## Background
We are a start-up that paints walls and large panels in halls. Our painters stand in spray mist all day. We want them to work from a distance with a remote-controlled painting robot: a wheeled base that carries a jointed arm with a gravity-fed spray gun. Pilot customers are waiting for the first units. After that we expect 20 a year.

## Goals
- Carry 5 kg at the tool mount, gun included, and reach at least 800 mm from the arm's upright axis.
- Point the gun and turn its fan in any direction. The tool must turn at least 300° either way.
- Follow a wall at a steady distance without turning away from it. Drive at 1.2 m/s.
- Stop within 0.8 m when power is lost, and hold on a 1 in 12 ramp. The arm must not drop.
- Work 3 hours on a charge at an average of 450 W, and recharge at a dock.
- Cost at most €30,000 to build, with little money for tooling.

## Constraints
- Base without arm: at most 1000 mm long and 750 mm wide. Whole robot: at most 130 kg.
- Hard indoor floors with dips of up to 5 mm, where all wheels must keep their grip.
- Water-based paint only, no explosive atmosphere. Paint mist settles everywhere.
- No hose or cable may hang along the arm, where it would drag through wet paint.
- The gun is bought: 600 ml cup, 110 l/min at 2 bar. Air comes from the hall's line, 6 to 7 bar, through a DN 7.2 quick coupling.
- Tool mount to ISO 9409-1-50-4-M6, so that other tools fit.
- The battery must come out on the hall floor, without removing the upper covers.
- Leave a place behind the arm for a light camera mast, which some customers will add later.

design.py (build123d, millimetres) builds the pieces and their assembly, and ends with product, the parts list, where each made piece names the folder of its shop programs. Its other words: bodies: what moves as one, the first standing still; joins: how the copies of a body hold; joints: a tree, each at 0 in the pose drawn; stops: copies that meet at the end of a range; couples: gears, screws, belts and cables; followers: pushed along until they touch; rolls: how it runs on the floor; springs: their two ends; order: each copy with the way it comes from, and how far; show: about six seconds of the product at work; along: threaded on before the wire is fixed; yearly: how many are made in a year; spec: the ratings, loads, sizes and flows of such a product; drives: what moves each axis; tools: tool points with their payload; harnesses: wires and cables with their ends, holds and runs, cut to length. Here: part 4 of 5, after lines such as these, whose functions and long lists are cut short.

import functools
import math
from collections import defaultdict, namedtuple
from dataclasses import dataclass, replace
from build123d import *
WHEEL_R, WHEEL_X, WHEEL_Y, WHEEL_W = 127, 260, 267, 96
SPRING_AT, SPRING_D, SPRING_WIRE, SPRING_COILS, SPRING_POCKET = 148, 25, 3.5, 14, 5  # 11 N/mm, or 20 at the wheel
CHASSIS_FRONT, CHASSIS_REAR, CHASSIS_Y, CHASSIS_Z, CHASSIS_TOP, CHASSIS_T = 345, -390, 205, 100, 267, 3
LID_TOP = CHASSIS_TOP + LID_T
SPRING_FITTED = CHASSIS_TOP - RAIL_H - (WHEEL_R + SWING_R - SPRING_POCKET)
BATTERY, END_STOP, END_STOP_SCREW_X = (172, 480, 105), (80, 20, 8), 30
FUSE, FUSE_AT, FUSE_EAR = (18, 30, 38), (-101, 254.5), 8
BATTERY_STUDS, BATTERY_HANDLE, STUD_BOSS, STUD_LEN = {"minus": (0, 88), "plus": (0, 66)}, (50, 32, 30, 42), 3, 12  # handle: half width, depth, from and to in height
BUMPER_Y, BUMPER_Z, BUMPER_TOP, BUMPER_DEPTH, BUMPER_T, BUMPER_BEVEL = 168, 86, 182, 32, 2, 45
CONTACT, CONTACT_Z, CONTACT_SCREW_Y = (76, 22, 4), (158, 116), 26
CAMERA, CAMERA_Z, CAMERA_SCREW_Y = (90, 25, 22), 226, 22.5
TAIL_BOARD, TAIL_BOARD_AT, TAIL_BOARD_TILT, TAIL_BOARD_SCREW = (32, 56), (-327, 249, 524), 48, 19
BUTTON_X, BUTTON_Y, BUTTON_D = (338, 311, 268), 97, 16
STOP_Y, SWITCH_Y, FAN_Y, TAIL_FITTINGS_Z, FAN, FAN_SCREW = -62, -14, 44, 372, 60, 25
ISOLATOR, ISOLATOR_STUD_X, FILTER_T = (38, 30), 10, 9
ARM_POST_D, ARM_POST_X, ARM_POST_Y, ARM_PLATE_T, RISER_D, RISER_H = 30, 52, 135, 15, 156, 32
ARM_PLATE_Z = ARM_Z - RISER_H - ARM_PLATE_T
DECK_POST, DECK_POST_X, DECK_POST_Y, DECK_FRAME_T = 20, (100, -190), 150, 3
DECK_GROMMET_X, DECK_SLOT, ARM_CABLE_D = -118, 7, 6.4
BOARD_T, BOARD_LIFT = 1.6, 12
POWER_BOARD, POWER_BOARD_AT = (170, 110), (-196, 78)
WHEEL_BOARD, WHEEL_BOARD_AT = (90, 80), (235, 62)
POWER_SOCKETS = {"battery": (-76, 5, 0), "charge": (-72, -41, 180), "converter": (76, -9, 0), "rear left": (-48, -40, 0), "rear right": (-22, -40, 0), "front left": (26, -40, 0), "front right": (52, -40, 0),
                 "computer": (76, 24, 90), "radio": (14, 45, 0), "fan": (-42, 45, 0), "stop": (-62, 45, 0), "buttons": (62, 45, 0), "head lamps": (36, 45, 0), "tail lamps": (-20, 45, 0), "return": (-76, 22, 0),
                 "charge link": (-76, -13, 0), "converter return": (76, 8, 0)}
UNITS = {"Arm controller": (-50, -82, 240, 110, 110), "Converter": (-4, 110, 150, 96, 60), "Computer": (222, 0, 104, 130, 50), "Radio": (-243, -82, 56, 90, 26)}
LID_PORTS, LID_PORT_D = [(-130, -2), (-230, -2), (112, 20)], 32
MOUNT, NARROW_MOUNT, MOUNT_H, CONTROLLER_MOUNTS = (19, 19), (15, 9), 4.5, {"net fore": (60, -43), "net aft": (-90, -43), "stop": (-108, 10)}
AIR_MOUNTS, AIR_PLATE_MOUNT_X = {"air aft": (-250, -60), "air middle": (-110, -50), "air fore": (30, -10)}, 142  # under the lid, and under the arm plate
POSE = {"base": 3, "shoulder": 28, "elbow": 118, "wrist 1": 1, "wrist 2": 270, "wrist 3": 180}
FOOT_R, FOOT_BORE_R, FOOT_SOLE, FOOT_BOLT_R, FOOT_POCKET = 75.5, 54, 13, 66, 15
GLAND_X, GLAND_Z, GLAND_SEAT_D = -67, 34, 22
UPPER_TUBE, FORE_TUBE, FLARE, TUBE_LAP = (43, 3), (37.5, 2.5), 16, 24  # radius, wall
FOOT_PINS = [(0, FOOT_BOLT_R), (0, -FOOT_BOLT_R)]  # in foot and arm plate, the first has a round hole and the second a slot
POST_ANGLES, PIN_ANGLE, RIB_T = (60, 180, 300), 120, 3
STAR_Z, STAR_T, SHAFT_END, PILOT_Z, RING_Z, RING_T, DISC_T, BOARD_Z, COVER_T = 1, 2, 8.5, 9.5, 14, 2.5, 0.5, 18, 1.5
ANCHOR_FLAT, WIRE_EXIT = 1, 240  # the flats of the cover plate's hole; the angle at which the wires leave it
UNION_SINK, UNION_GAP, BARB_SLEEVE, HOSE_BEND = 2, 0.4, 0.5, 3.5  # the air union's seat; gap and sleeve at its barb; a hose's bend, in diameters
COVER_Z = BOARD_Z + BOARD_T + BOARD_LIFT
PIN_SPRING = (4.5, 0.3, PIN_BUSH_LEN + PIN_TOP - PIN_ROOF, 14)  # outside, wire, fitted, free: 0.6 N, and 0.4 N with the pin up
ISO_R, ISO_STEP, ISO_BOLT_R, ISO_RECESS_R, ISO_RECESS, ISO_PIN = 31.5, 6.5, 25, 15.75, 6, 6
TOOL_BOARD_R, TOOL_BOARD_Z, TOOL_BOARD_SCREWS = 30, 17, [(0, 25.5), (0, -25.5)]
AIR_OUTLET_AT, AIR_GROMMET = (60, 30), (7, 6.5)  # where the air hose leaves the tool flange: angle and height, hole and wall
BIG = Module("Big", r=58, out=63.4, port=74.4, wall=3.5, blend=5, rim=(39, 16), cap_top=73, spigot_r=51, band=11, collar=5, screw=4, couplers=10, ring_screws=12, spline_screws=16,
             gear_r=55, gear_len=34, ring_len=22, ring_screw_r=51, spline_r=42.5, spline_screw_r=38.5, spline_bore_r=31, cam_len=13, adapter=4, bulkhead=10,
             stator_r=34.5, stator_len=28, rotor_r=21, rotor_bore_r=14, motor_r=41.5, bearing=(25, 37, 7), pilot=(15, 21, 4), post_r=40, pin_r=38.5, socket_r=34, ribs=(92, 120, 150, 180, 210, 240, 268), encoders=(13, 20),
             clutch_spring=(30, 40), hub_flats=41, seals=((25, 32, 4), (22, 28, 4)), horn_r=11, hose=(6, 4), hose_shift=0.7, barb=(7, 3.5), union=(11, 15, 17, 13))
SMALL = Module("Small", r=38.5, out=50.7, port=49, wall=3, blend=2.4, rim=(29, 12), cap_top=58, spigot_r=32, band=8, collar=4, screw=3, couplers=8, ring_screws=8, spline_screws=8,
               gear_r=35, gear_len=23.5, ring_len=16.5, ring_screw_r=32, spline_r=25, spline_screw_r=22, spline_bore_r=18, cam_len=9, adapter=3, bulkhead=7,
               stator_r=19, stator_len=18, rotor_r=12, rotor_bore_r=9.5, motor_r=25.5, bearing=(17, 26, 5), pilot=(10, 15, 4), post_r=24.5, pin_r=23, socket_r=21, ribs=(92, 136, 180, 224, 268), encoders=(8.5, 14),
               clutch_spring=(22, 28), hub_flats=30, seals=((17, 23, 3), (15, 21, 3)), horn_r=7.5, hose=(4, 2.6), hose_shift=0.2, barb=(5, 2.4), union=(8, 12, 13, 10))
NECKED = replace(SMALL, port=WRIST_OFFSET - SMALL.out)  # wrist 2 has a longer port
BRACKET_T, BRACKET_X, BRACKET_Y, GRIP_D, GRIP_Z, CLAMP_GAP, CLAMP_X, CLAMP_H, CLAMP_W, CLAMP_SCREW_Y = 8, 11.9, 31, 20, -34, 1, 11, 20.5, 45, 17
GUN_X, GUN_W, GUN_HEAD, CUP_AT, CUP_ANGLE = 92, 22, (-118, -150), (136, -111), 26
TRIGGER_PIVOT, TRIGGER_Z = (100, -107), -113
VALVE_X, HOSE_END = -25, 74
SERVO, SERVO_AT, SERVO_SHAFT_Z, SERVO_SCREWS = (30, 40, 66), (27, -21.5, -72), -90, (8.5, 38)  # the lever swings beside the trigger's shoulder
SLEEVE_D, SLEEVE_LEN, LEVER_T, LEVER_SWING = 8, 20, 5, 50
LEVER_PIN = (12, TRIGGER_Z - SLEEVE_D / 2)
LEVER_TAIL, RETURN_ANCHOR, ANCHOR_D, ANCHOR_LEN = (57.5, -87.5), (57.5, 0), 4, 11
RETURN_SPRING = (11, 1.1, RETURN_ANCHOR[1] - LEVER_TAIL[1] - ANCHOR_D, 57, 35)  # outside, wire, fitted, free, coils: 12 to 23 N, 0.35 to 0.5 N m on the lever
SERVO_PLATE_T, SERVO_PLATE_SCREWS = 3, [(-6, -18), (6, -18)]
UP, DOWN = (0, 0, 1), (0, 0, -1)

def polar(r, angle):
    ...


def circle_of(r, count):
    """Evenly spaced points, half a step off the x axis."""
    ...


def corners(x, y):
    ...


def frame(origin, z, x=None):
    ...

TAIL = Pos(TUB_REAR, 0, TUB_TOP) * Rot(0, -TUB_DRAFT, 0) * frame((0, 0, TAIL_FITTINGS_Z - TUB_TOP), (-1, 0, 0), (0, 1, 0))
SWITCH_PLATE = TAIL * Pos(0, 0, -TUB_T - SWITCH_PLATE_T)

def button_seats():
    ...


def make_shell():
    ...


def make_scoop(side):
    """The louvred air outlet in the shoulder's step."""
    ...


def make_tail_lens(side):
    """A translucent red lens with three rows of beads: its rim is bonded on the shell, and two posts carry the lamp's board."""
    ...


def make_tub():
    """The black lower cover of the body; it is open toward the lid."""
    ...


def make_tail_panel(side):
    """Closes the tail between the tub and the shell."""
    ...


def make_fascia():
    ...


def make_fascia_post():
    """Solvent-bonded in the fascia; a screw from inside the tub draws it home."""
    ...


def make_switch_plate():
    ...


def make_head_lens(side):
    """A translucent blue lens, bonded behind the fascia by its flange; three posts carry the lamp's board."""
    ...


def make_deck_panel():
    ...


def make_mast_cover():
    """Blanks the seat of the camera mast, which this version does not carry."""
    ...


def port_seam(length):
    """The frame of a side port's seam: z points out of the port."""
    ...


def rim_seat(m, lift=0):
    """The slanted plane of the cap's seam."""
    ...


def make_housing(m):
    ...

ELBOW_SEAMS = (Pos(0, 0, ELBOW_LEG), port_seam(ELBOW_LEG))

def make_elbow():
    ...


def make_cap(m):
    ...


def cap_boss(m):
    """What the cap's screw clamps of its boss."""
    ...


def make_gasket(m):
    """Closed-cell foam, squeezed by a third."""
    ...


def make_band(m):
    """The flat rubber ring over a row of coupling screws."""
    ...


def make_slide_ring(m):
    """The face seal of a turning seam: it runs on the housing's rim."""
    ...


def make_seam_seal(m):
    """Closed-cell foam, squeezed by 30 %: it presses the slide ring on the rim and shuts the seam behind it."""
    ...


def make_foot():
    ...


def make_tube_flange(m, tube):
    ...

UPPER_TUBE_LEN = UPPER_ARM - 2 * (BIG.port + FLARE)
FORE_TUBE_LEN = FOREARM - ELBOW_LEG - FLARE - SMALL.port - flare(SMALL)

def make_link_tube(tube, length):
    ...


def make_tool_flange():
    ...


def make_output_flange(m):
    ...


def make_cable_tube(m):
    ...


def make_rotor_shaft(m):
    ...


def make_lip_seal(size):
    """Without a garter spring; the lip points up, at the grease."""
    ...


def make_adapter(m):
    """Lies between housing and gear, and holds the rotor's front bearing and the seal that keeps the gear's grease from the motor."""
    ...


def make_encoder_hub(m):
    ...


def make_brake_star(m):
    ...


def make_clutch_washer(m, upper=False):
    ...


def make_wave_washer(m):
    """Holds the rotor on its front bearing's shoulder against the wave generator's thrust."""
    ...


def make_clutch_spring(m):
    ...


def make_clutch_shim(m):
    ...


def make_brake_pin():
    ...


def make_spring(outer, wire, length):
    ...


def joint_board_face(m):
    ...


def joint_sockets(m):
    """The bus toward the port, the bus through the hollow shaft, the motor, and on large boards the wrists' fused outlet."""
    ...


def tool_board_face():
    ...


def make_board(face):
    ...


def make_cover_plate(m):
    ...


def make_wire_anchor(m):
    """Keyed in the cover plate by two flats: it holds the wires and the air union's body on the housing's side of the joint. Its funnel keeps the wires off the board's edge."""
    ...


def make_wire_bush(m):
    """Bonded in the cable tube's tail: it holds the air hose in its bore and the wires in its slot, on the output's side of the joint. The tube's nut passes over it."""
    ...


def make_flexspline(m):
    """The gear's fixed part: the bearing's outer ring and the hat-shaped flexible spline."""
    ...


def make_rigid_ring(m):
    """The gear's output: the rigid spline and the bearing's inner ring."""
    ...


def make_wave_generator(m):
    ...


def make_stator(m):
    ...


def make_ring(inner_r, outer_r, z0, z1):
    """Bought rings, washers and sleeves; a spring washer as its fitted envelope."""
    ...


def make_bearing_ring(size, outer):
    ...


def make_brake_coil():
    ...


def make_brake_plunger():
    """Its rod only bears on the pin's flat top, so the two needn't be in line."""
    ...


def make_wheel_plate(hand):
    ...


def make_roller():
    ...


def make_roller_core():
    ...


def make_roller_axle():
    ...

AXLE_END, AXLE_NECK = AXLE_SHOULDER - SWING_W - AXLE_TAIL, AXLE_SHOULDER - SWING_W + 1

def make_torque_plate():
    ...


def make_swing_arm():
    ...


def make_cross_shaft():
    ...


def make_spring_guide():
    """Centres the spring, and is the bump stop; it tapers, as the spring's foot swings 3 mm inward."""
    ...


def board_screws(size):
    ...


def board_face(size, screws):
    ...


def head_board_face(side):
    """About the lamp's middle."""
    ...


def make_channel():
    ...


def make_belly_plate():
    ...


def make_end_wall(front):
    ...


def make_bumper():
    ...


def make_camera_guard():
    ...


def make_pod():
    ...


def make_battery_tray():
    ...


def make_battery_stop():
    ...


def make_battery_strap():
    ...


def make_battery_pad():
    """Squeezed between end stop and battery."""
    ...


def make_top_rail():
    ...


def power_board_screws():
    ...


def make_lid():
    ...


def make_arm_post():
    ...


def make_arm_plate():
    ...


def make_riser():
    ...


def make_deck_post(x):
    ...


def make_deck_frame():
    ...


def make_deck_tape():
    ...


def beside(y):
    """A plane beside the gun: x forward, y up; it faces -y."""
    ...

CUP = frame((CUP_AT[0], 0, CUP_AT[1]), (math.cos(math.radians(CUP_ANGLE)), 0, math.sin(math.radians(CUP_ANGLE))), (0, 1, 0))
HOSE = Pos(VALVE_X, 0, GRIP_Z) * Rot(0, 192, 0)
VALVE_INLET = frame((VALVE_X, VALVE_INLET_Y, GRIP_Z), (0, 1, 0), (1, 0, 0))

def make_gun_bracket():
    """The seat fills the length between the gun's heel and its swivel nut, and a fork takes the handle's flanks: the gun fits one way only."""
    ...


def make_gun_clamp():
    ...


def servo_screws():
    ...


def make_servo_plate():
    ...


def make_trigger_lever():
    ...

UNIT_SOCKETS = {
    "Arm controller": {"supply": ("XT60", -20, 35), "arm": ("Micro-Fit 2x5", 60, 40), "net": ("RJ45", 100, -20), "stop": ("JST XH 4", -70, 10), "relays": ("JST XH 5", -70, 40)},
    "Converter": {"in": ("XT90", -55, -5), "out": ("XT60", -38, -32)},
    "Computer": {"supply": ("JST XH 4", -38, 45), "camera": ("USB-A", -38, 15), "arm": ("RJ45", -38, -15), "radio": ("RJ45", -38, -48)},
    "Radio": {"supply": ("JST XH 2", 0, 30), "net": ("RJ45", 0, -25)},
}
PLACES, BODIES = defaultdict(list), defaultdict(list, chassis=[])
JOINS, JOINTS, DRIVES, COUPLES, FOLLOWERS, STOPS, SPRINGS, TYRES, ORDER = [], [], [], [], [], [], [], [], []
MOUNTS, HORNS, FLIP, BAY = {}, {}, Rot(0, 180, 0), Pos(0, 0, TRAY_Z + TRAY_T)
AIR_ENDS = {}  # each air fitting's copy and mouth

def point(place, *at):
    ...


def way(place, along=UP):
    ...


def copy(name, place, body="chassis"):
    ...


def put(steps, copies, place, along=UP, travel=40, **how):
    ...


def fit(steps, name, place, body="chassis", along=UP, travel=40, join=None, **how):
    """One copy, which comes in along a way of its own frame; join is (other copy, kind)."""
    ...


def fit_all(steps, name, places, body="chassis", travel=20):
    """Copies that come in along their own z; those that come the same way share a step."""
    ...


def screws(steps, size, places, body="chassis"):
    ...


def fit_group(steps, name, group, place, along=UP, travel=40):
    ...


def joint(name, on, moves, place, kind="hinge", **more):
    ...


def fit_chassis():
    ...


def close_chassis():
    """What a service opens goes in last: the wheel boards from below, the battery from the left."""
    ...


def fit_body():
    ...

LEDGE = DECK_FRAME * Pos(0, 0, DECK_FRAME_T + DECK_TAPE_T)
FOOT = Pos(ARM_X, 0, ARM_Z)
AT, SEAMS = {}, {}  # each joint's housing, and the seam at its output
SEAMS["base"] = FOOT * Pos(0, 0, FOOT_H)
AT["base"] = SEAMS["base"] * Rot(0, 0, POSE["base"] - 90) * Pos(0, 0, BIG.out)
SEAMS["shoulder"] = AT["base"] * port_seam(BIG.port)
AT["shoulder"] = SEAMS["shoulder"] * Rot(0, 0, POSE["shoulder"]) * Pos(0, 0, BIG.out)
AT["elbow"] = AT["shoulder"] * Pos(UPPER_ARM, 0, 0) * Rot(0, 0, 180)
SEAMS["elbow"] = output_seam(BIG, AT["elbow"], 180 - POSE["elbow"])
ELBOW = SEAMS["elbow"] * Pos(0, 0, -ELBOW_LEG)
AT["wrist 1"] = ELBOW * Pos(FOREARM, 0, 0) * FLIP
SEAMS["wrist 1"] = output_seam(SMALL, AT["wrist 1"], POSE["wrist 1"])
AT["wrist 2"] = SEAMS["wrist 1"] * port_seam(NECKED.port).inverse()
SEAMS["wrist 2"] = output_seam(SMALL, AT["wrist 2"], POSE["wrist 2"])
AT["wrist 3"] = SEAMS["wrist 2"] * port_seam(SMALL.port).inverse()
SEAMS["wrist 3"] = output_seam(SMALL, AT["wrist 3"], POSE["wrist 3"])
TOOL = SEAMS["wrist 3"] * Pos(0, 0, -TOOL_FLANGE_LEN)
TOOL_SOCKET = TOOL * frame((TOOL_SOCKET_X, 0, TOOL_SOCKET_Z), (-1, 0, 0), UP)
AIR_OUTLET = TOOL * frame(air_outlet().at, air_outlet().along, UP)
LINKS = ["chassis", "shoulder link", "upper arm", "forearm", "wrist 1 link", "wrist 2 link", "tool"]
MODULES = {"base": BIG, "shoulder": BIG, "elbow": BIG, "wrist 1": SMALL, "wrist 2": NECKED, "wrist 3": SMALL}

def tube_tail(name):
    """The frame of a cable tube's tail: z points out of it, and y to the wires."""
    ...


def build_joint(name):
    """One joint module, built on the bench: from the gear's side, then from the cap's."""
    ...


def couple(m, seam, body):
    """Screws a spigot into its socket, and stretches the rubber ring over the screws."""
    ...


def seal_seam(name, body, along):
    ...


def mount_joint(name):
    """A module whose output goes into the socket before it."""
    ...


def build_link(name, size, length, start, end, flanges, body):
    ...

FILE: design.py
def fit_arm():
    group = []
    riser = fit(group, "Riser", FOOT * Pos(0, 0, -RISER_H))
    dowels = fit_all(group, "Dowel 6x12", [face * Pos(x, y, -6) for face in (FOOT, FOOT * Pos(0, 0, -RISER_H) * FLIP) for x, y in FOOT_PINS])
    JOINS.extend([dowel, riser, "press"] for dowel in dowels)
    fit_group(ORDER, "riser", group, FOOT, UP, 50)
    fit(ORDER, "Foot", FOOT)
    screws(ORDER, "Cap screw M8x60", [FOOT * Pos(x, y, FOOT_SOLE) for x, y in circle_of(FOOT_BOLT_R, 4)])
    fit(ORDER, "Cable gland", FOOT * frame((GLAND_X, 0, GLAND_Z), (-1, 0, 0)), travel=25)
    mount_joint("base")
    mount_joint("shoulder")
    port = AT["elbow"] * port_seam(BIG.port)
    build_link("Upper tube", UPPER_TUBE, UPPER_TUBE_LEN, AT["shoulder"] * port_seam(BIG.port), port, [("Upper tube flange", BIG)] * 2, "upper arm")
    fit_group(ORDER, "elbow joint", build_joint("elbow"), port, DOWN, 20)
    couple(BIG, port, "upper arm")
    seal_seam("elbow", "forearm", DOWN)
    fit(ORDER, "Elbow counterpart", ELBOW, "forearm", DOWN, 20)
    couple(BIG, SEAMS["elbow"], "forearm")
    port = AT["wrist 1"] * port_seam(SMALL.port)
    build_link("Forearm tube", FORE_TUBE, FORE_TUBE_LEN, ELBOW * ELBOW_SEAMS[1], port, [("Forearm elbow flange", BIG), ("Forearm wrist flange", SMALL)], "forearm")
    fit_group(ORDER, "wrist 1 joint", build_joint("wrist 1"), port, DOWN, 15)
    couple(SMALL, port, "forearm")
    for before, name in (("wrist 1", "wrist 2"), ("wrist 2", "wrist 3")):
        seal_seam(before, before + " link", DOWN)
        fit_group(ORDER, name + " joint", build_joint(name), SEAMS[before], DOWN, 20)
        couple(SMALL, SEAMS[before], before + " link")
    seal_seam("wrist 3", "tool", DOWN)
    group = []
    flange = fit(group, "Tool flange", TOOL, "tool")
    fit(group, "Air grommet", AIR_OUTLET, "tool", DOWN, 12, (flange, "snap"))
    fit(group, "Tool board", TOOL * Pos(0, 0, TOOL_BOARD_Z), "tool")
    screws(group, "Button screw M3x6", [TOOL * Pos(x, y, TOOL_BOARD_Z + BOARD_T) for x, y in TOOL_BOARD_SCREWS], "tool")
    fit(group, "Tool socket", TOOL_SOCKET, "tool", travel=12)
    fit_group(ORDER, "tool flange", group, TOOL, DOWN, 20)
    couple(SMALL, SEAMS["wrist 3"], "tool")

    cases = {name: LINKS[k + (name in ("base", "shoulder"))] for k, name in enumerate(MODULES)}
    for name, m in MODULES.items():
        group = []
        cap = fit(group, m.name + " cap", AT[name], cases[name])
        fit(group, m.name + " gasket", AT[name] * rim_seat(m), cases[name], DOWN, 20, (cap, "glue"))
        fit_group(ORDER, name + " cap", group, AT[name])
        size = {"Big": "Button screw M3x20", "Small": "Button screw M3x12"}[m.name]
        screws(ORDER, size, [AT[name] * Pos(*polar(m.post_r, angle), m.top + COVER_Z + COVER_T + cap_boss(m)) for angle in POST_ANGLES], cases[name])


def fit_tool():
    group, ears, lever = [], -BRACKET_Y - SERVO_PLATE_T, SERVO_AT[1] + 2 + LEVER_T
    bracket = fit(group, "Gun bracket", TOOL, "tool")
    fit(group, "Dowel 6x12", TOOL * Pos(ISO_BOLT_R, 0, -6), "tool", travel=10, join=(bracket, "press"))
    fit_group(ORDER, "gun bracket", group, TOOL, DOWN, 15)
    screws(ORDER, "Cap screw M6x14", [TOOL * Pos(x, y, -BRACKET_T) * FLIP for x, y in circle_of(ISO_BOLT_R, 4)], "tool")

    group, shaft = [], TOOL * frame((*SERVO_AT[:2], SERVO_SHAFT_Z), (0, 1, 0), (1, 0, 0))
    fit(group, "Servo plate", TOOL * beside(-BRACKET_Y), "tool")
    servo = put(group, [copy("Servo case", TOOL, "tool"), copy("Servo output", shaft, "lever")], TOOL, (0, -1, 0), 20)
    screws(group, "Button screw M3x6", [TOOL * beside(ears - 3) * Pos(x, z) for x, z in servo_screws()], "tool")
    fit(group, "Trigger lever", TOOL * beside(lever), "lever", DOWN, 10)
    fit(group, "Washer 3", shaft * Pos(0, 0, 2 + LEVER_T), "lever", travel=10)
    screws(group, "Button screw M3x6", [shaft * Pos(0, 0, 2.8 + LEVER_T)], "lever")
    for (x, z), y, side, body in ((RETURN_ANCHOR, -BRACKET_Y, 1, "tool"), (LEVER_TAIL, lever - LEVER_T, -1, "lever")):
        fit(group, "Spring anchor", TOOL * frame((x, y, z), (0, side, 0)), body, travel=10)
    hook = TOOL * Pos(LEVER_TAIL[0], (lever - LEVER_T - BRACKET_Y) / 2, LEVER_TAIL[1] + ANCHOR_D / 2)
    SPRINGS.append({"copy": fit(group, "Return spring", hook, "tool", (1, 0, 0)), "from": ["tool", point(hook, 0, 0, RETURN_SPRING[2])], "to": ["lever", point(hook)]})  # turns the dead servo back, so that the gun shuts
    fit_group(ORDER, "trigger drive", group, TOOL, (0, -1, 0))
    screws(ORDER, "Button screw M4x10", [TOOL * beside(ears) * Pos(x, z) for x, z in SERVO_PLATE_SCREWS], "tool")

    gun = [copy("Gun body", TOOL, "tool"), copy("Trigger", TOOL, "trigger"), copy("Air cap", TOOL * Pos(GUN_X, 0, GUN_HEAD[1]), "tool"), copy("Paint cup", TOOL * CUP, "tool"), copy("Air valve", TOOL, "tool")]
    ORDER.append({"put": gun, "path": [way(TOOL, (0, 0, -24)), way(TOOL, (0, 90, 0))]})  # for cleaning, only the air hose, the clamp and the sleeve come off
    fit(ORDER, "Gun clamp", TOOL, "tool", DOWN, 15, (gun[0], "clamp"))
    screws(ORDER, "Cap screw M5x30", [TOOL * Pos(0, side * CLAMP_SCREW_Y, GRIP_Z - CLAMP_H) * FLIP for side in (1, -1)], "tool")
    AIR_ENDS["gun"] = gun[4], TOOL * VALVE_INLET
    tail = fit(ORDER, "Air hose", TOOL * HOSE, "tool", travel=15, join=(gun[4], "press"))  # held by the push-in collet
    fit(ORDER, "Test nipple", TOOL * HOSE * Pos(0, 0, HOSE_END), "tool", travel=15, join=(tail, "press"))  # the throttle is set by a gauge on this tail
    pin = TOOL * frame((LEVER_PIN[0], lever, LEVER_PIN[1]), (0, 1, 0))
    fit(ORDER, "Lever sleeve", pin, "lever", travel=25)
    screws(ORDER, "Cap screw M4x25", [pin * Pos(0, 0, SLEEVE_LEN)], "lever")
    fit(ORDER, "Tool plug", TOOL_SOCKET, "tool", travel=10, join=("Tool socket-1", "press"))  # held by its M8 coupling nut
    joint("spray", "tool", "lever", shaft, range=[0, LEVER_SWING])
    # The gun's own spring returns the trigger, and its air and paint passages aren't drawn
    joint("trigger", "tool", "trigger", TOOL * frame((TRIGGER_PIVOT[0], 0, TRIGGER_PIVOT[1]), (0, 1, 0)), range=[0, 12])
    FOLLOWERS.append({"joint": "trigger", "between": ["Trigger-1", "Lever sleeve-1"], "toward": -1})
    DRIVES.append({"joint": "spray", "by": servo, "rated": 1, "peak": 3.3, "speed": 180})


# Two turns about the controller's zero, the arm upright. The controller also keeps the arm off itself and the body,
# which leaves the elbow some 160 degrees each way
ZERO = {"base": POSE["base"], "shoulder": POSE["shoulder"], "elbow": -POSE["elbow"], "wrist 1": POSE["wrist 1"], "wrist 2": POSE["wrist 2"] - 360, "wrist 3": POSE["wrist 3"] - 180}
RANGES = {name: [-360 - zero, 360 - zero] for name, zero in ZERO.items()}

fit_chassis()
fit_body()
fit_arm()
fit_tool()
close_chassis()


# 24 V, 71 A with the wheels at their rating and the arm at its limit, and 79 A at most: battery (100 A) > 80 A fuse > main switch (100 A) > power board,
#   in AWG6 silicone (91 A). Charging contacts > diode > 7.5 A fuse > the battery's side of the main switch: switched off, the robot charges and stays dead.
# 24 V wheels, 32 A: two 40 A relays in series > a 10 A fuse for each wheel board (bridge, Hall inputs, CAN).
#   A motor takes 8 A; at the peak of 20 A in the phases, the bridge holds its intake to 10 A.
# 24 V wheel brakes, 1.6 A: 3 A fuse > two 5 A relays in series > a wire of its own to each wheel board > coil > the board's switch.
#   Nothing joins it to the bridges, so a coasting motor can't keep a brake lifted.
# 24 V arm, 35 A: 50 A fuse > converter, in AWG10 silicone (51 A).
# 48 V, 16 A: converter (20 A) > arm controller, which fuses its outlet at 18 A > arm cable > three large drive boards in a chain, with RS-485;
#   four AWG22 wires and contacts a pole. A large joint at its rated torque and speed takes 11 A; the controller slows a path that asks over 16 A in all.
#   Each board drives its motor and its brake's solenoid, and reads its code disc and its magnet ring.
# 48 V wrists, held to 2.5 A by the controller: 3 A fuse on the elbow's board > three small drive boards > tool board.
# 24 V, 1 A, current-limited, with an RS-485 port of its own: tool board > tool socket > trigger servo.
# 24 V, 2 A: 3 A fuse > computer (CAN, camera on USB, two Ethernet links), radio, fan, lamps, push buttons.
# Stop: both channels of the button go to the arm controller, which stays on; a lost radio link acts alike. Its two safety contacts
#   drop all four relays at once, and the spring brakes stop the base in 0.6 m. It brakes the arm by its motors into its own
#   resistor, shuts the gun, and after 0.5 s cuts the 48 V, so that the brake pins rise. Nothing restarts until it is reset.
# Air, 7 bar, 110 l/min: the shop's filtered line, on a self-venting coupling > inlet in the rear wall > 6 mm hose under the lid and up to the elbow
#   > 4 mm hose through forearm and wrists > out of the tool flange's far side > the gun's throttle, 2 bar. In each joint the hose lies in the
#   cable tube, turns with it and ends in a rotary union under the cap, so that no joint winds it up or bends it
HARNESSES = []
COLOURS = {"GND": "black", "HEAD": "black", "TAIL": "black", "A": "white", "B": "black", "TOOL_A": "white", "TOOL_B": "brown", "CANH": "yellow", "CANL": "green", "U": "yellow", "V": "green", "W": "blue",
           "HU": "yellow", "HV": "green", "HW": "blue", "COIL": "white", "BRAKES": "orange", "STOP1": "orange", "STOP2": "brown", "RELAY1": "orange", "RELAY2": "brown", "KEY1": "white", "KEY2": "grey", "KEY3": "violet"}
ARM_BUS, TOOL_BUS = ["+48V", "GND", "A", "B"], {"+24V": 5, "GND": 8, "TOOL_A": 1, "TOOL_B": 2}  # the latter with its pins in the M8 socket
MAIN_BUS, ARM_AMPS, TORSION_WIRE = [*["+48V"] * 4, "A", *["GND"] * 4, "B"], 16, "PTFE flex"
AHEAD, ABEAM, ASTERN = (1, 0, 0), (0, 1, 0), (-1, 0, 0)
SLACK_SWING = 140  # degrees to each side by which the wires are laid round the air hose in a cable tube
# Free lengths between the ends and holds of each harness, in turn.
LENGTHS = {
    **{f"Hub motor {k}": [50, 75, 85, 100] for k in range(1, 5)},
    "Rear left wheel bus": [290],
    "Rear right wheel bus": [290],
    "Front drive": [140, 110, 175, 120, 125, 205, 125, 125, 170, 80, 55],
    "Battery": [120, 140, 65, 115, 245, 130, 160, 240],
    "Switched feed": [245],
    "Charge link": [205],
    "Converter": [72, 73, 105],
    "Arm supply": [190],
    "Radio supply": [315],
    "Stop": [245, 45],
    "Relays": [330],
    "Fan": [140, 150],
    "Nose": [120, 180, 145, 145, 115, 105, 165, 280],
    "Camera": [425],
    "Arm network": [255],
    "Radio network": [235, 155, 155],
    "Buttons": [125, 100, 80, 155, 330],
    "Tail lamps": [195, 210, 210, 135, 155],
    "Base motor": [85],
    "Shoulder motor": [85],
    "Elbow motor": [85],
    "Wrist 1 motor": [75],
    "Wrist 2 motor": [75],
    "Wrist 3 motor": [75],
    "Arm cable": [230, 33, 85, 145, 42],
    "Shoulder bus": [90, 145, 42],
    "Elbow bus": [130, 220, 120],
    "Wrist 1 bus": [52, 145, 140, 245, 95],
    "Wrist 2 bus": [28, 115, 90],
    "Wrist 3 bus": [28, 115, 70],
    "Tool bus": [28, 115, 65],
    "Tool socket": [45],
    "Servo": [125],
    "Air supply": [130, 145, 150, 335, 200, 112.5],
    "Shoulder air": [108, 112.5],
    "Elbow air": [115, 220, 115],
    "Wrist 1 air": [235, 235, 110],
    "Wrist 2 air": [90, 105],
    "Wrist 3 air": [90, 75],
    "Gun air": [90, 45, 125],
}


def harness(name, after, ends, holds, runs, wires=(), cables=()):
    """A run is a list of ends, holds and points, or (cover, that list)."""
    lengths, laid = iter(LENGTHS.get(name, [])), []
    for run in runs:
        cover, stops = run if isinstance(run, tuple) else (None, run)
        via = [item for stop in stops[:-1] for item in ([stop, next(lengths, 0)] if isinstance(stop, str) else [stop])] + stops[-1:]
        laid.append({"via": via, "cover": cover} if cover else via)
    HARNESSES.append({"name": name, "after": after, "ends": ends, "holds": holds, "runs": laid, "wires": list(wires), "cables": list(cables)})


def colour(net):
    return COLOURS.get(net.partition(">")[0], "red")


def leads(nets, a, b, size, amps, first=(1, 1), kind="silicone"):
    """Wires from pin to pin, counting on from the first pins."""
    return [[net, f"{a}.{first[0] + k}", f"{b}.{first[1] + k}", f"AWG{size} {kind} {colour(net)}", amps] for k, net in enumerate(nets)]


def bus(nets, a, b, size, amps, signal=22, kind="silicone"):
    """A supply pair and a data pair."""
    return leads(nets[:2], a, b, size, amps, kind=kind) + leads(nets[2:], a, b, signal, 0.05, (3, 3), kind)


def wheel_bus(k, a, b):
    return bus([f"WHEEL{k}>+24V", "GND", "CANH", "CANL"], a, b, 18, 8) + leads(["BRAKES"], a, b, 22, 0.4, (5, 5))


def main_bus(a, b):
    """The large joints' supply is shared among thin wires, which bear the twist."""
    return [wire for pin, net in enumerate(MAIN_BUS, 1) for wire in leads([net], a, b, *((26, 0.05) if net in ARM_BUS[2:] else (22, ARM_AMPS / 4)), (pin, pin), TORSION_WIRE)]


def header(board, ref, **more):
    return {"board": board, "ref": ref, **more}


def power(socket, **more):
    return header("Power board-1", f"J{list(POWER_SOCKETS).index(socket) + 1}", keyed="sleeve labels", **more)


def terminal(on, by, place, at, out, row, **more):
    return {"on": on, "by": by, "at": point(place, *at), "out": way(place, out), "row": way(place, row), **more}


def unit_socket(name, socket):
    (x, y, *_, height), (kind, dx, dy) = UNITS[name], UNIT_SOCKETS[name][socket]
    return terminal(name + "-1", kind, Pos(x, y, LID_TOP), (dx, dy, height), UP, AHEAD)


def breakout(at, along):
    return {"at": at, "along": along}


def mounted(name, d):
    """A tie on a mount, round a bundle d across."""
    one, place = MOUNTS[name]
    return {"tie": one, "at": point(place, 0, 0, MOUNT_H + d / 2 + 0.2), "along": way(place, AHEAD)}


def wire_drive():
    for k, (end, side) in enumerate(((1, 1), (1, -1), (-1, 1), (-1, -1)), 1):
        board, axle = f"Wheel board-{k}", PLACES["Hub motor axle"][k - 1]
        pins = {str(pin): point(axle, x, y, AXLE_END) for pin, (x, y) in enumerate(circle_of(1.5, 3) + circle_of(3.6, 7), 1)}
        ends = {"motor": terminal(f"Hub motor axle-{k}", "lead", axle, (0, 0, AXLE_END), DOWN, AHEAD, pins=pins), "phases": header(board, "J2", out=(0, side, 0)), "halls": header(board, "J3"), "brake": header(board, "J4")}
        fork = breakout((end * WHEEL_X, side * 127, 162), UP)
        harness(f"Hub motor {k}", SPRINGS[k - 1]["copy"], ends, {"fork": fork}, [["motor", "fork"], ["fork", "phases"], ["fork", "halls"], ["fork", "brake"]],
                leads("UVW", "motor", "phases", 18, 8) + leads(["+12V", "GND", "HU", "HV", "HW"], "motor", "halls", 26, 0.02, (4, 1)) + leads(["BRAKES", "COIL"], "motor", "brake", 22, 0.4, (9, 1)))
    for k, (wheel, board, side) in enumerate((("rear left", 3, 1), ("rear right", 4, -1)), 1):
        x, y = LID_PORTS[1][0] - 5 * side, LID_PORTS[1][1]
        ends = {"power": power(wheel), "wheel": header(f"Wheel board-{board}", "J1")}
        harness(wheel.capitalize() + " wheel bus", "Power board-1", ends, {}, [("braid", ["power", (x, y + 18, 328), (x, y, 285), (x, y, 255), (x, side * 28, 175), "wheel"])], wheel_bus(k, "power", "wheel"))

    (x, y), nose = LID_PORTS[2], Pos(CHASSIS_FRONT + BUMPER_DEPTH - 6, 0, 0)
    ends = {"left": power("front left"), "right": power("front right"), "charge": power("charge"),
            "left wheel": header("Wheel board-1", "J1"), "right wheel": header("Wheel board-2", "J1"),
            **{f"contact {k}": terminal(f"Charging contact-{k}", "spade 6.3", nose, (0, 0, z), ASTERN, ABEAM) for k, z in enumerate(CONTACT_Z, 1)}}
    holds = {"dock": mounted("dock", 4), "aft": mounted("drive aft", 9.5), "fore": mounted("drive fore", 9.5), "fork": breakout((170, 0, 185), AHEAD), "floor": mounted("floor", 4)}
    runs = [["left", (-150, 30, 330), "aft"], ["right", (-128, 32, 324), "aft"], ["charge", (-258, 22, 345), (-215, 12, 345), "dock", (-130, 17, 285), "aft"], ("braid", ["aft", "fore", (x - 22, y, 293), (x, y, 271), (x + 8, y - 5, 215), "fork"]),
            ["fork", "left wheel"], ["fork", "right wheel"], ["fork", "floor"], ["floor", "contact 1"], ["floor", "contact 2"]]
    wires = [*wheel_bus(3, "left", "left wheel"), *wheel_bus(4, "right", "right wheel"), *leads(["DOCK"], "charge", "contact 1", 18, 6, (2, 1)), *leads(["GND"], "charge", "contact 2", 18, 6)]
    harness("Front drive", "Power board-1", ends, holds, runs, wires)

def wire_body():
    x, y = LID_PORTS[0]
    ends = {**{pole: terminal("Battery-1", "ring M6", BAY, (sx, BATTERY[1] / 2 + STUD_BOSS, z), ASTERN, ABEAM) for pole, (sx, z) in BATTERY_STUDS.items()},
            **{name: terminal("Main switch-1", "ring M6", SWITCH_PLATE, (SWITCH_Y + side * ISOLATOR_STUD_X, 0, -ISOLATOR[1] - STUD_BOSS), (0, -1, 0), DOWN) for name, side in (("switch in", -1), ("switch out", 1))},
            "fuse": terminal("Main fuse-1", "lead", BAY, (*FUSE_AT, FUSE[2]), UP, (0, -1, 0), pitch=16), "power": power("battery", by="ring M5", out=ASTERN), "return": power("return", by="ring M5", out=ASTERN)}
    holds = {"bay": breakout((FUSE_AT[0], 212, 205), (0, -1, 0)), "lid": mounted("under lid", 14.5), "wall": mounted("battery", 14.5), "fork": breakout((-265, -5, 395), ASTERN)}
    runs = [["plus", (-70, 264, 200), "fuse"], ["minus", (-70, 262, 218), (-102, 245, 210), "bay"], ["fuse", "bay"], ["bay", "lid", (x, y + 35, 228), (x, y, 271), "wall", "fork"], ["fork", (-360, -24, 420), "switch in"], ["fork", (-325, 50, 385), (-335, 105, 330), "return"]]
    wires = [*leads(["GND"], "minus", "return", 6, 71), *leads(["BATTERY"], "plus", "fuse", 6, 71), *leads(["FUSED"], "fuse", "switch in", 6, 71, (2, 1))]
    switched = {name: ends.pop(name) for name in ("switch out", "power")}
    harness("Battery", "Power board-1", ends, holds, runs, wires)
    harness("Switched feed", "Power board-1", switched, {}, [["switch out", (-385, 20, 420), (-345, 65, 340), "power"]], leads(["+24V"], "switch out", "power", 6, 71))
    ends = {"power": power("charge link", by="ring M5", out=ASTERN), "switch": terminal("Main switch-1", "ring M6", SWITCH_PLATE, (SWITCH_Y - ISOLATOR_STUD_X, 0, -ISOLATOR[1] - STUD_BOSS - 2), (0, 1, 0), DOWN)}
    harness("Charge link", "Power board-1", ends, {}, [["power", (-335, 45, 305), (-385, -10, 305), "switch"]], leads(["FUSED"], "power", "switch", 6, 6))  # only the main fuse guards it from the battery
    ends = {"plus": power("converter", by="ring M5", out=AHEAD), "minus": power("converter return", by="ring M5", out=AHEAD), "unit": unit_socket("Converter", "in")}
    runs = [["plus", "fork"], ["minus", "fork"], ["fork", (-80, 92, 392), "unit"]]
    harness("Converter", "Converter-1", ends, {"fork": breakout((-92, 80, 350), UP)}, runs, leads(["GND"], "minus", "unit", 10, 35) + leads(["ARM"], "plus", "unit", 10, 35, (1, 2)))
    harness("Arm supply", "Converter-1", {"from": unit_socket("Converter", "out"), "to": unit_socket("Arm controller", "supply")}, {}, [["from", (-52, 30, 415), (-66, -25, 425), "to"]], leads(["GND", "+48V"], "from", "to", 14, ARM_AMPS + 0.5))
    harness("Radio supply", "Radio-1", {"power": power("radio"), "unit": unit_socket("Radio", "supply")}, {}, [("twisted", ["power", (-188, 90, 350), (-200, 20, 395), (-238, -45, 370), "unit"])], leads(["AUX", "GND"], "power", "unit", 22, 0.2))

    ends = {"button": terminal("Stop button-1", "ferrule", TAIL, (STOP_Y, 0, -36), DOWN, AHEAD, pitch=4.5), "controller": unit_socket("Arm controller", "stop")}
    harness("Stop", "Radio-1", ends, {"edge": mounted("stop", 4.5)}, [("sleeve", ["button", "edge"]), ["edge", "controller"]], leads(["TEST1", "STOP1", "TEST2", "STOP2"], "button", "controller", 22, 0.01))
    ends = {"controller": unit_socket("Arm controller", "relays"), "power": power("stop")}
    harness("Relays", "Radio-1", ends, {}, [("sleeve", ["controller", (-160, 10, 430), (-245, 110, 380), "power"])], leads(["AUX", "RELAY1", "AUX", "RELAY2"], "controller", "power", 22, 0.05))
    ends = {"power": power("fan"), "motor": terminal("Fan frame-1", "lead", SWITCH_PLATE, (FAN_Y + FAN / 2, 0, -9), AHEAD, ABEAM)}
    harness("Fan", "Power board-1", ends, {"floor": mounted("tail", 3.5)}, [["power", (-270, 140, 328), "floor"], ["floor", (-400, 100, 330), "motor"]], leads(["AUX", "GND"], "power", "motor", 22, 0.1))

    ends = {"supply": power("computer"), "lamps": power("head lamps"), "computer": unit_socket("Computer", "supply"), **{side: header(f"{side} head lamp board-1", "J1", after=f"{side} head lamp board-1") for side in ("Left", "Right")}}
    holds = {"aft": mounted("nose aft", 6), "fore": mounted("nose fore", 6), "nose": mounted("nose", 4), "front": mounted("front", 4)}
    runs = [["supply", (-104, 88, 318), (-98, 56, 295), "aft"], ["lamps", (-135, 112, 335), (-100, 60, 305), "aft"], ("braid", ["aft", "fore"]), ["fore", (155, 48, 345), "computer"], ("braid", ["fore", "nose", "front"]),
            ["front", (315, 94, 360), "Left"], ["front", (312, 40, 330), (315, -80, 390), "Right"]]
    wires = [*bus(["AUX", "GND", "CANH", "CANL"], "supply", "computer", 22, 1.2), *(w for side, pin in (("Left", 1), ("Right", 3)) for w in leads(["AUX>+24V", "HEAD>GND"], "lamps", side, 24, 0.06, (pin, 1)))]
    harness("Nose", "Radio-1", ends, holds, runs, wires)

    camera = terminal("Depth camera-1", "USB-C", Location(), (CHASSIS_FRONT, 0, CAMERA_Z), ASTERN, ABEAM)
    for name, kind, d, socket, far, stops, holds in (
        ("Camera", "USB cable", 4, "camera", camera, [(150, 20, 385), (LID_PORTS[2][0] + 7, 26, 330), (LID_PORTS[2][0] + 7, 26, 265), (180, 15, 228)], {}),
        ("Arm network", "Cat6 slim patch cable", 4, "arm", unit_socket("Arm controller", "net"), [(160, -35, 425), (85, -82, 448)], {}),
        ("Radio network", "Cat6 slim patch cable", 4, "radio", unit_socket("Radio", "net"), [(150, -100, 392), "fore", "aft", (-220, -112, 380)], {end: mounted("net " + end, 4) for end in ("fore", "aft")}),
    ):
        harness(name, "Radio-1", {"computer": unit_socket("Computer", socket), "far": far}, holds, [["computer", *stops, "far"]], cables=[{"kind": kind, "d": d, "from": "computer", "to": "far", "amps": 0.7 if far is camera else 0.05}])

    # The shell's harnesses are fitted on the bench, and plugged in through the hatch.
    ends = {"power": power("buttons"), **{f"key {k}": terminal(f"Push button-{k}", "lead", seat, (0, 0, -18), DOWN, AHEAD) for k, seat in enumerate(button_seats(), 1)}}
    holds = {"fork": breakout((235, 105, 442), ASTERN), "post": mounted("front post", 4)}
    runs = [["key 1", "fork"], ["key 2", "fork"], ["key 3", (BUTTON_X[2], BUTTON_Y, ARM_PLATE_Z - 10), "fork"], ("braid", ["fork", "post", (-100, 128, 400), "power"])]
    harness("Buttons", "@shell", ends, holds, runs, [w for k in (1, 2, 3) for w in leads([f"KEY{k}", "GND"], "power", f"key {k}", 26, 0.01, (2 * k - 1, 1))])
    ends = {"power": power("tail lamps"), **{f"lamp {k}": header(f"Tail lamp board-{k}", "J1", after=f"Tail lamp board-{k}") for k in (1, 2)}}
    runs = [["lamp 2", (-290, -195, 495), "right", "left"], ["lamp 1", (-290, 195, 495), "left"], ("sleeve", ["left", (-215, 128, 505), "post", "power"])]
    harness("Tail lamps", "@shell", ends, {"left": mounted("left frame", 3), "right": mounted("right frame", 3), "post": mounted("rear post", 4)}, runs, [w for k in (1, 2) for w in leads(["AUX>+24V", "TAIL>GND"], "power", f"lamp {k}", 24, 0.04, (2 * k - 1, 1))])


def drive_header(name, ref):
    """A lead gets its plug after it is threaded through the hollow shaft, and then stays with that joint: the next one is unplugged under its own cap."""
    m, k = MODULES[name], list(MODULES).index(name)
    return header(f"{m.name} drive board-{k % 3 + 1}", ref, fitted_in_place=True, keyed="both bus sockets are wired alike")


def horn_ties(name, d):
    """The ties on both sides of a joint, closed on the bench round a bundle d across. Its 360 degrees each way are spread over the 135 mm between them, in a wrist 110."""
    return {side: {"tie": one, "at": point(place, d / 2 + 0.1, 0, 0), "along": way(place), "after": f"@{name} cover plate"} for side, (one, place) in HORNS[name].items()}


def through_shaft(name):
    """From the board over the cover plate, and down the hollow shaft from tie to tie. There the slack lies to and fro round the air hose."""
    m, steps = MODULES[name], [k / 12 for k in range(1, 12)]
    x, y, _ = way(AT[name].inverse() * tube_tail(name), ABEAM)
    turn, top = (math.degrees(math.atan2(y, x)) - WIRE_EXIT + 180) % 360 - 180, m.top + BOARD_Z
    slack = [point(AT[name], *polar(0.29 * m.pilot[0], WIRE_EXIT + turn * t + SLACK_SWING * math.sin(2 * math.pi * t)), top - t * (top + m.out)) for t in steps]
    return [point(AT[name], *polar(0.7 * m.socket_r, WIRE_EXIT), m.cap_top - 6), "cap", *slack, "tail"]


def past_board(name, ref):
    """Up past the board's flat edge, and over into a socket."""
    m = MODULES[name]
    x, y, _ = joint_sockets(m)[ref]
    gap = (m.board_flat + m.r - m.wall) / 2 + 1
    return [point(AT[name], *at) for at in ((gap, y, m.top + BOARD_Z), (gap, y, m.top + COVER_Z), ((gap + x) / 2, y, m.cap_top - 10))]


def link_ties(link, d, row=""):
    """Closed on the bench, through the link's open ends."""
    return {end: mounted(f"{link}{row} {k}", d) | {"after": f"@{link} flange 2"} for k, end in enumerate(("near", "far"), 1)}


def wire_arm():
    for k, (name, m) in enumerate(MODULES.items()):
        size, amps = (18, 9) if m is BIG else (24, 2)
        stator = terminal(f"{m.name} stator-{k % 3 + 1}", "lead", AT[name], (m.stator_r, 0, m.stator_top - 0.6), AHEAD, ABEAM, pitch=2.35 if m is BIG else 1.4)
        harness(name.capitalize() + " motor", f"@{name} joint", {"stator": stator, "board": drive_header(name, "J3")}, {}, [["stator", *past_board(name, "J3"), "board"]], leads("UVW", "stator", "board", size, amps))

    gland, hole = FOOT * Pos(GLAND_X, 0, GLAND_Z), LEDGE * Pos(DECK_GROMMET_X, 0)
    ends = {"controller": unit_socket("Arm controller", "arm") | {"after": "@shell"}, "strip": {"by": "strip", "at": point(gland, 21, 0, 0), "along": AHEAD}, "base": drive_header("base", "J2")}
    runs = [["controller", (50, -22, 455), point(hole, 0, 0, -20), point(hole), point(gland, -42, 0, -8), "gland", "strip"], ["strip", point(FOOT, 0, 0, 75), *through_shaft("base")[::-1], "base"]]
    cores = [[net, str(k), str(k), colour(net), amps] for k, (net, *_, amps) in enumerate(main_bus("strip", "base"), 1)]
    cable = {"kind": "10x0.34 PTFE cable, five twisted pairs", "d": ARM_CABLE_D, "from": "controller", "to": "strip", "cores": cores}
    harness("Arm cable", "@base joint", ends, {"gland": {"by": "Cable gland-1", "at": point(gland, -12, 0, 0), "along": AHEAD}, **horn_ties("base", 4.2)}, runs, main_bus("strip", "base"), [cable])

    def wrist_bus(amps, feed="+48V"):
        return bus([feed, *ARM_BUS[1:]], "from", "to", 24, amps, 26, TORSION_WIRE)

    def along_link(before, after):
        return [["from", *before, "near"], ("braid", ["near", "far"]), ["far", *after, "to"]]

    for (a, out), (b, into), runs, holds, wires in (
        (("base", "J1"), ("shoulder", "J2"), [["from", *past_board("base", "J1")[::-1], *through_shaft("shoulder")[::-1], "to"]], horn_ties("shoulder", 4.2), main_bus("from", "to")),
        (("shoulder", "J1"), ("elbow", "J1"), along_link(past_board("shoulder", "J1")[::-1], past_board("elbow", "J1")), link_ties("upper arm", 5), main_bus("from", "to")),
        (("elbow", "J4"), ("wrist 1", "J1"), along_link(through_shaft("elbow"), past_board("wrist 1", "J1")), horn_ties("elbow", 2.3) | link_ties("forearm", 3), wrist_bus(2.5, "WRISTS>+48V")),
        (("wrist 1", "J2"), ("wrist 2", "J1"), [["from", *through_shaft("wrist 1"), *past_board("wrist 2", "J1"), "to"]], horn_ties("wrist 1", 2.3), wrist_bus(2.5)),
        (("wrist 2", "J2"), ("wrist 3", "J1"), [["from", *through_shaft("wrist 2"), *past_board("wrist 3", "J1"), "to"]], horn_ties("wrist 2", 2.3), wrist_bus(2)),
    ):
        harness(b.capitalize() + " bus", f"@{b} joint", {"from": drive_header(a, out), "to": drive_header(b, into)}, holds, runs, wires)
    ends = {"from": drive_header("wrist 3", "J2"), "to": header("Tool board-1", "J1", after="Tool board-1")}
    harness("Tool bus", "@wrist 3 joint", ends, horn_ties("wrist 3", 2.3), [["from", *through_shaft("wrist 3"), point(TOOL, 4, -9, 29), point(TOOL, 13, -12, 37), "to"]], wrist_bus(0.3))
    jack = terminal("Tool socket-1", "lead", TOOL_SOCKET, (0, 0, -8), DOWN, ABEAM, pins={str(pin): point(TOOL_SOCKET, x, y, -8) for pin, (x, y) in zip(TOOL_BUS.values(), corners(1, 1))})
    harness("Tool socket", "Tool socket-1", {"jack": jack, "board": header("Tool board-1", "J2", fitted_in_place=True)}, {}, [["jack", point(TOOL, -16, 5, 32), point(TOOL, -8, 13, 37), "board"]],
            [w for k, (net, pin) in enumerate(TOOL_BUS.items(), 1) for w in leads([net], "jack", "board", 26, 0.8 if k < 3 else 0.05, (pin, k))])
    ends = {"plug": terminal("Tool socket-1", "M8 8", TOOL_SOCKET, (-15, 0, 20), ASTERN, ABEAM, drawn="Tool plug-1"), "servo": terminal("Servo case-1", "lead", TOOL, (SERVO_AT[0] - SERVO[0] / 2, SERVO_AT[1] - 27.5, -52), ASTERN, ABEAM)}
    cable = {"kind": "4x0.14 PUR cable", "d": 3.8, "from": "plug", "to": "servo", "cores": [[net, str(pin), str(k), colour(net), 0.8 if k < 3 else 0.05] for k, (net, pin) in enumerate(TOOL_BUS.items(), 1)]}
    harness("Servo", "Tool plug-1", ends, {}, [["plug", point(TOOL, -45, -30, -35), "servo"]], cables=[cable])


def air_line(name, after, m, first, stops, last, holds=None):
    """A hose of a module's size, from one fitting to the next. It goes on to a union's barb on the bench, and into the gun last of all."""
    ends = {}
    for key, end in (("from", first), ("to", last)):
        fitting, mouth = AIR_ENDS[end]
        ends[key] = terminal(fitting, "fitting", mouth, (0, 0, 0), UP, AHEAD) | ({"after": fitting} if end.endswith(("barb", "gun")) else {})
    harness(name, after, ends, holds or {}, [["from", *stops, "to"]], cables=[{"kind": "clear PU hose {}x{}".format(*m.hose), "d": m.hose[0], "from": "from", "to": "to"}])


def in_bush(name):
    """The wire bush grips the hose, which runs straight from there to the union's barb."""
    return {"bush": {"by": HORNS[name]["tail"][0], "at": point(tube_tail(name), 0, -MODULES[name].hose_shift, -2), "along": way(tube_tail(name)), "after": f"@{name} air union"}}


def out_of_housing(name):
    """From a union's port between the two plugs, down past the board's flat edge, and round into the housing's side port."""
    m = MODULES[name]
    reach, gap, bend = m.union[2], (m.board_flat + m.r - m.wall) / 2, HOSE_BEND * m.hose[0]
    over = [(reach + x, m.cover_top + m.air_z - gap + reach + z) for x, z in (polar(gap - reach, angle) for angle in (60, 30, 0))]
    under = [(gap + bend + x, bend + z) for x, z in (polar(bend, angle) for angle in (180, 210, 240))]
    return [point(AT[name], x, 0, z) for x, z in over + under]


def lay_air():
    big, small, (x, y) = BIG.hose[0], SMALL.hose[0], LID_PORTS[2]
    rise = [(x, y - 9, CHASSIS_TOP), (x - 15, 0, ARM_PLATE_Z - 45), "air plate", point(FOOT, -10, 0, -30), point(FOOT, 0, 0, 45)]
    air_line("Air supply", "@base joint", BIG, "inlet", [*AIR_MOUNTS, *rise, "bush"], "base barb", {name: mounted(name, big) for name in [*AIR_MOUNTS, "air plate"]} | in_bush("base"))
    air_line("Shoulder air", "@shoulder joint", BIG, "base port", [*out_of_housing("base"), "bush"], "shoulder barb", in_bush("shoulder"))
    air_line("Elbow air", "@elbow joint", BIG, "shoulder port", [*out_of_housing("shoulder"), "near", "far", *out_of_housing("elbow")[::-1]], "elbow port", link_ties("upper arm", big, " air"))
    air_line("Wrist 1 air", "@wrist 1 joint", SMALL, "elbow barb", [in_bush("elbow")["bush"]["at"], "near", "far", *out_of_housing("wrist 1")[::-1]], "wrist 1 port", link_ties("forearm", small, " air"))
    for before, name in (("wrist 1", "wrist 2"), ("wrist 2", "wrist 3")):
        air_line(name.capitalize() + " air", f"@{name} joint", SMALL, before + " barb", ["bush", *out_of_housing(name)[::-1]], name + " port", in_bush(before))
    grommet = {"by": "Air grommet-1", "at": point(AIR_OUTLET, 0, 0, AIR_GROMMET[1] / 2), "along": way(AIR_OUTLET, DOWN)}
    loop = [point(AIR_OUTLET, -18, 0, -20), point(TOOL * VALVE_INLET, 8, -16, 20)]  # behind flange and bracket
    air_line("Gun air", "@tool flange", SMALL, "wrist 3 barb", ["bush", "grommet", *loop], "gun", in_bush("wrist 3") | {"grommet": grommet})


wire_drive()
wire_body()
wire_arm()
lay_air()


def copies(name, piece):
    return [place * piece for place in PLACES[name]]


if __name__ == "__main__":
    assembly = Compound(children=[
        *copies("Chassis channel", make_channel()),  # Chassis channel
        *copies("Front wall", make_end_wall(front=True)),  # Front wall
        *copies("Rear wall", make_end_wall(front=False)),  # Rear wall
        *copies("Bumper", make_bumper()),  # Bumper
        *copies("Camera guard", make_camera_guard()),  # Camera guard
        *copies("Battery tray", make_battery_tray()),  # Battery tray
        *copies("Battery pod", make_pod()),  # Battery pod
        *copies("Battery strap", make_battery_strap()),  # Battery strap
        *copies("Battery pad", make_battery_pad()),  # Battery pad
        *copies("Battery stop", make_battery_stop()),  # Battery stop
        *copies("Belly plate", make_belly_plate()),  # Belly plate
        *copies("Top rail", make_top_rail()),  # Top rail
        *copies("Lid", make_lid()),  # Lid
        *copies("Cross shaft", make_cross_shaft()),  # Cross shaft
        *copies("Swing arm", make_swing_arm()),  # Swing arm
        *copies("Torque plate", make_torque_plate()),  # Torque plate
        *copies("Spring guide", make_spring_guide()),  # Spring guide
        *copies("Suspension spring", make_spring(SPRING_D, SPRING_WIRE, SPRING_FITTED)),  # Suspension spring
        *copies("Rear suspension spring", make_spring(SPRING_D, SPRING_WIRE, SPRING_FITTED)),  # Rear suspension spring
        *copies("Left-hand wheel plate", make_wheel_plate(-1)),  # Left-hand wheel plate
        *copies("Right-hand wheel plate", make_wheel_plate(1)),  # Right-hand wheel plate
        *copies("Roller", make_roller()),  # Roller
        *copies("Roller core", make_roller_core()),  # Roller core
        *copies("Roller axle", make_roller_axle()),  # Roller axle
        *copies("Arm post", make_arm_post()),  # Arm post
        *copies("Arm plate", make_arm_plate()),  # Arm plate
        *copies("Riser", make_riser()),  # Riser
        *copies("Front deck post", make_deck_post(DECK_POST_X[0])),  # Front deck post
        *copies("Rear deck post", make_deck_post(DECK_POST_X[1])),  # Rear deck post
        *copies("Deck frame", make_deck_frame()),  # Deck frame
        *copies("Deck tape", make_deck_tape()),  # Deck tape
        *copies("Shell", make_shell()),  # Shell
        *copies("Tub", make_tub()),  # Tub
        *copies("Fascia", make_fascia()),  # Fascia
        *copies("Fascia post", make_fascia_post()),  # Fascia post
        *copies("Switch plate", make_switch_plate()),  # Switch plate
        *copies("Deck panel", make_deck_panel()),  # Deck panel
        *copies("Mast cover", make_mast_cover()),  # Mast cover
        *copies("Left tail panel", make_tail_panel(1)),  # Left tail panel
        *copies("Left scoop", make_scoop(1)),  # Left scoop
        *copies("Left tail lens", make_tail_lens(1)),  # Left tail lens
        *copies("Left head lens", make_head_lens(1)),  # Left head lens
        *copies("Left head lamp board", make_board(head_board_face(1))),  # Left head lamp board
        *copies("Right tail panel", make_tail_panel(-1)),  # Right tail panel
        *copies("Right scoop", make_scoop(-1)),  # Right scoop
        *copies("Right tail lens", make_tail_lens(-1)),  # Right tail lens
        *copies("Right head lens", make_head_lens(-1)),  # Right head lens
        *copies("Right head lamp board", make_board(head_board_face(-1))),  # Right head lamp board
        *copies("Tail lamp board", make_board(board_face(TAIL_BOARD, [(0, -TAIL_BOARD_SCREW), (0, TAIL_BOARD_SCREW)]))),  # Tail lamp board
        *copies("Wheel board", make_board(board_face(WHEEL_BOARD, board_screws(WHEEL_BOARD)))),  # Wheel board
        *copies("Power board", make_board(board_face(POWER_BOARD, power_board_screws()))),  # Power board
        *copies("Foot", make_foot()),  # Foot
        *copies("Necked housing", make_housing(NECKED)),  # Necked housing
        *copies("Elbow counterpart", make_elbow()),  # Elbow counterpart
        *copies("Upper tube", make_link_tube(UPPER_TUBE, UPPER_TUBE_LEN)),  # Upper tube
        *copies("Forearm tube", make_link_tube(FORE_TUBE, FORE_TUBE_LEN)),  # Forearm tube
        *copies("Upper tube flange", make_tube_flange(BIG, UPPER_TUBE)),  # Upper tube flange
        *copies("Forearm elbow flange", make_tube_flange(BIG, FORE_TUBE)),  # Forearm elbow flange
        *copies("Forearm wrist flange", make_tube_flange(SMALL, FORE_TUBE)),  # Forearm wrist flange
        *copies("Tool board", make_board(tool_board_face())),  # Tool board
        *copies("Tool flange", make_tool_flange()),  # Tool flange
        *copies("Big housing", make_housing(BIG)),  # Big housing
        *copies("Big cap", make_cap(BIG)),  # Big cap
        *copies("Big gasket", make_gasket(BIG)),  # Big gasket
        *copies("Big rubber ring", make_band(BIG)),  # Big rubber ring
        *copies("Big slide ring", make_slide_ring(BIG)),  # Big slide ring
        *copies("Big seam seal", make_seam_seal(BIG)),  # Big seam seal
        *copies("Big output flange", make_output_flange(BIG)),  # Big output flange
        *copies("Big cable tube", make_cable_tube(BIG)),  # Big cable tube
        *copies("Big rotor shaft", make_rotor_shaft(BIG)),  # Big rotor shaft
        *copies("Big adapter plate", make_adapter(BIG)),  # Big adapter plate
        *copies("Big encoder hub", make_encoder_hub(BIG)),  # Big encoder hub
        *copies("Big brake star", make_brake_star(BIG)),  # Big brake star
        *copies("Big clutch washer", make_clutch_washer(BIG)),  # Big clutch washer
        *copies("Big pressure washer", make_clutch_washer(BIG, upper=True)),  # Big pressure washer
        *copies("Big wire bush", make_wire_bush(BIG)),  # Big wire bush
        *copies("Big cover plate", make_cover_plate(BIG)),  # Big cover plate
        *copies("Big drive board", make_board(joint_board_face(BIG))),  # Big drive board
        *copies("Small housing", make_housing(SMALL)),  # Small housing
        *copies("Small cap", make_cap(SMALL)),  # Small cap
        *copies("Small gasket", make_gasket(SMALL)),  # Small gasket
        *copies("Small rubber ring", make_band(SMALL)),  # Small rubber ring
        *copies("Small slide ring", make_slide_ring(SMALL)),  # Small slide ring
        *copies("Small seam seal", make_seam_seal(SMALL)),  # Small seam seal
        *copies("Small output flange", make_output_flange(SMALL)),  # Small output flange
        *copies("Small cable tube", make_cable_tube(SMALL)),  # Small cable tube
        *copies("Small rotor shaft", make_rotor_shaft(SMALL)),  # Small rotor shaft
        *copies("Small adapter plate", make_adapter(SMALL)),  # Small adapter plate
        *copies("Small encoder hub", make_encoder_hub(SMALL)),  # Small encoder hub
        *copies("Small brake star", make_brake_star(SMALL)),  # Small brake star
        *copies("Small clutch washer", make_clutch_washer(SMALL)),  # Small clutch washer
        *copies("Small pressure washer", make_clutch_washer(SMALL, upper=True)),  # Small pressure washer
        *copies("Small wire bush", make_wire_bush(SMALL)),  # Small wire bush
        *copies("Small cover plate", make_cover_plate(SMALL)),  # Small cover plate
        *copies("Small drive board", make_board(joint_board_face(SMALL))),  # Small drive board
        *copies("Brake spring", make_spring(*PIN_SPRING[:3])),  # Brake spring
        *copies("Brake pin", make_brake_pin()),  # Brake pin
        *copies("Wire anchor", make_wire_anchor(BIG)),  # Wire anchor
        *copies("Wrist wire anchor", make_wire_anchor(SMALL)),  # Wrist wire anchor
        *copies("Gun bracket", make_gun_bracket()),  # Gun bracket
        *copies("Gun clamp", make_gun_clamp()),  # Gun clamp
        *copies("Servo plate", make_servo_plate()),  # Servo plate
        *copies("Trigger lever", make_trigger_lever()),  # Trigger lever
        *copies("Return spring", make_spring(*RETURN_SPRING[:3])),  # Return spring
        *copies("Big flexspline", make_flexspline(BIG)),  # Big flexspline
        *copies("Big rigid ring", make_rigid_ring(BIG)),  # Big rigid ring
        *copies("Big wave generator", make_wave_generator(BIG)),  # Big wave generator
        *copies("Big stator", make_stator(BIG)),  # Big stator
        *copies("Big rotor", make_ring(BIG.rotor_bore_r, BIG.rotor_r, BIG.seat_z + 5, BIG.stator_top - 3)),  # Big rotor
        *copies("Big rotor bearing outer ring", make_bearing_ring(BIG.bearing, outer=True)),  # Big rotor bearing outer ring
        *copies("Big pilot bearing outer ring", make_bearing_ring(BIG.pilot, outer=True)),  # Big pilot bearing outer ring
        *copies("Big rotor bearing inner ring", make_bearing_ring(BIG.bearing, outer=False)),  # Big rotor bearing inner ring
        *copies("Big pilot bearing inner ring", make_bearing_ring(BIG.pilot, outer=False)),  # Big pilot bearing inner ring
        *copies("Big wave washer", make_wave_washer(BIG)),  # Big wave washer
        *copies("Big spring washer", make_clutch_spring(BIG)),  # Big spring washer
        *copies("Big clutch shim", make_clutch_shim(BIG)),  # Big clutch shim
        *copies("Big motor seal", make_lip_seal(BIG.seals[0])),  # Big motor seal
        *copies("Big output seal", make_lip_seal(BIG.seals[1])),  # Big output seal
        *copies("Big rotor encoder ring", make_ring(BIG.encoders[0] + 1.5, BIG.encoders[1], RING_Z, RING_Z + DISC_T)),  # Big rotor encoder ring
        *copies("Big output encoder ring", make_ring(BIG.pilot[0] / 2, BIG.encoders[0], RING_Z, RING_Z + RING_T)),  # Big output encoder ring
        *copies("Small flexspline", make_flexspline(SMALL)),  # Small flexspline
        *copies("Small rigid ring", make_rigid_ring(SMALL)),  # Small rigid ring
        *copies("Small wave generator", make_wave_generator(SMALL)),  # Small wave generator
        *copies("Small stator", make_stator(SMALL)),  # Small stator
        *copies("Small rotor", make_ring(SMALL.rotor_bore_r, SMALL.rotor_r, SMALL.seat_z + 5, SMALL.stator_top - 3)),  # Small rotor
        *copies("Small rotor bearing outer ring", make_bearing_ring(SMALL.bearing, outer=True)),  # Small rotor bearing outer ring
        *copies("Small pilot bearing outer ring", make_bearing_ring(SMALL.pilot, outer=True)),  # Small pilot bearing outer ring
        *copies("Small rotor bearing inner ring", make_bearing_ring(SMALL.bearing, outer=False)),  # Small rotor bearing inner ring
        *copies("Small pilot bearing inner ring", make_bearing_ring(SMALL.pilot, outer=False)),  # Small pilot bearing inner ring
        *copies("Small wave washer", make_wave_washer(SMALL)),  # Small wave washer
        *copies("Small spring washer", make_clutch_spring(SMALL)),  # Small spring washer
        *copies("Small clutch shim", make_clutch_shim(SMALL)),  # Small clutch shim
        *copies("Small motor seal", make_lip_seal(SMALL.seals[0])),  # Small motor seal
        *copies("Small output seal", make_lip_seal(SMALL.seals[1])),  # Small output seal
        *copies("Small rotor encoder ring", make_ring(SMALL.encoders[0] + 1.5, SMALL.encoders[1], RING_Z, RING_Z + DISC_T)),  # Small rotor encoder ring
        *copies("Small output encoder ring", make_ring(SMALL.pilot[0] / 2, SMALL.encoders[0], RING_Z, RING_Z + RING_T)),  # Small output encoder ring
        *copies("Brake coil", make_brake_coil()),  # Brake coil
        *copies("Brake plunger", make_brake_plunger()),  # Brake plunger
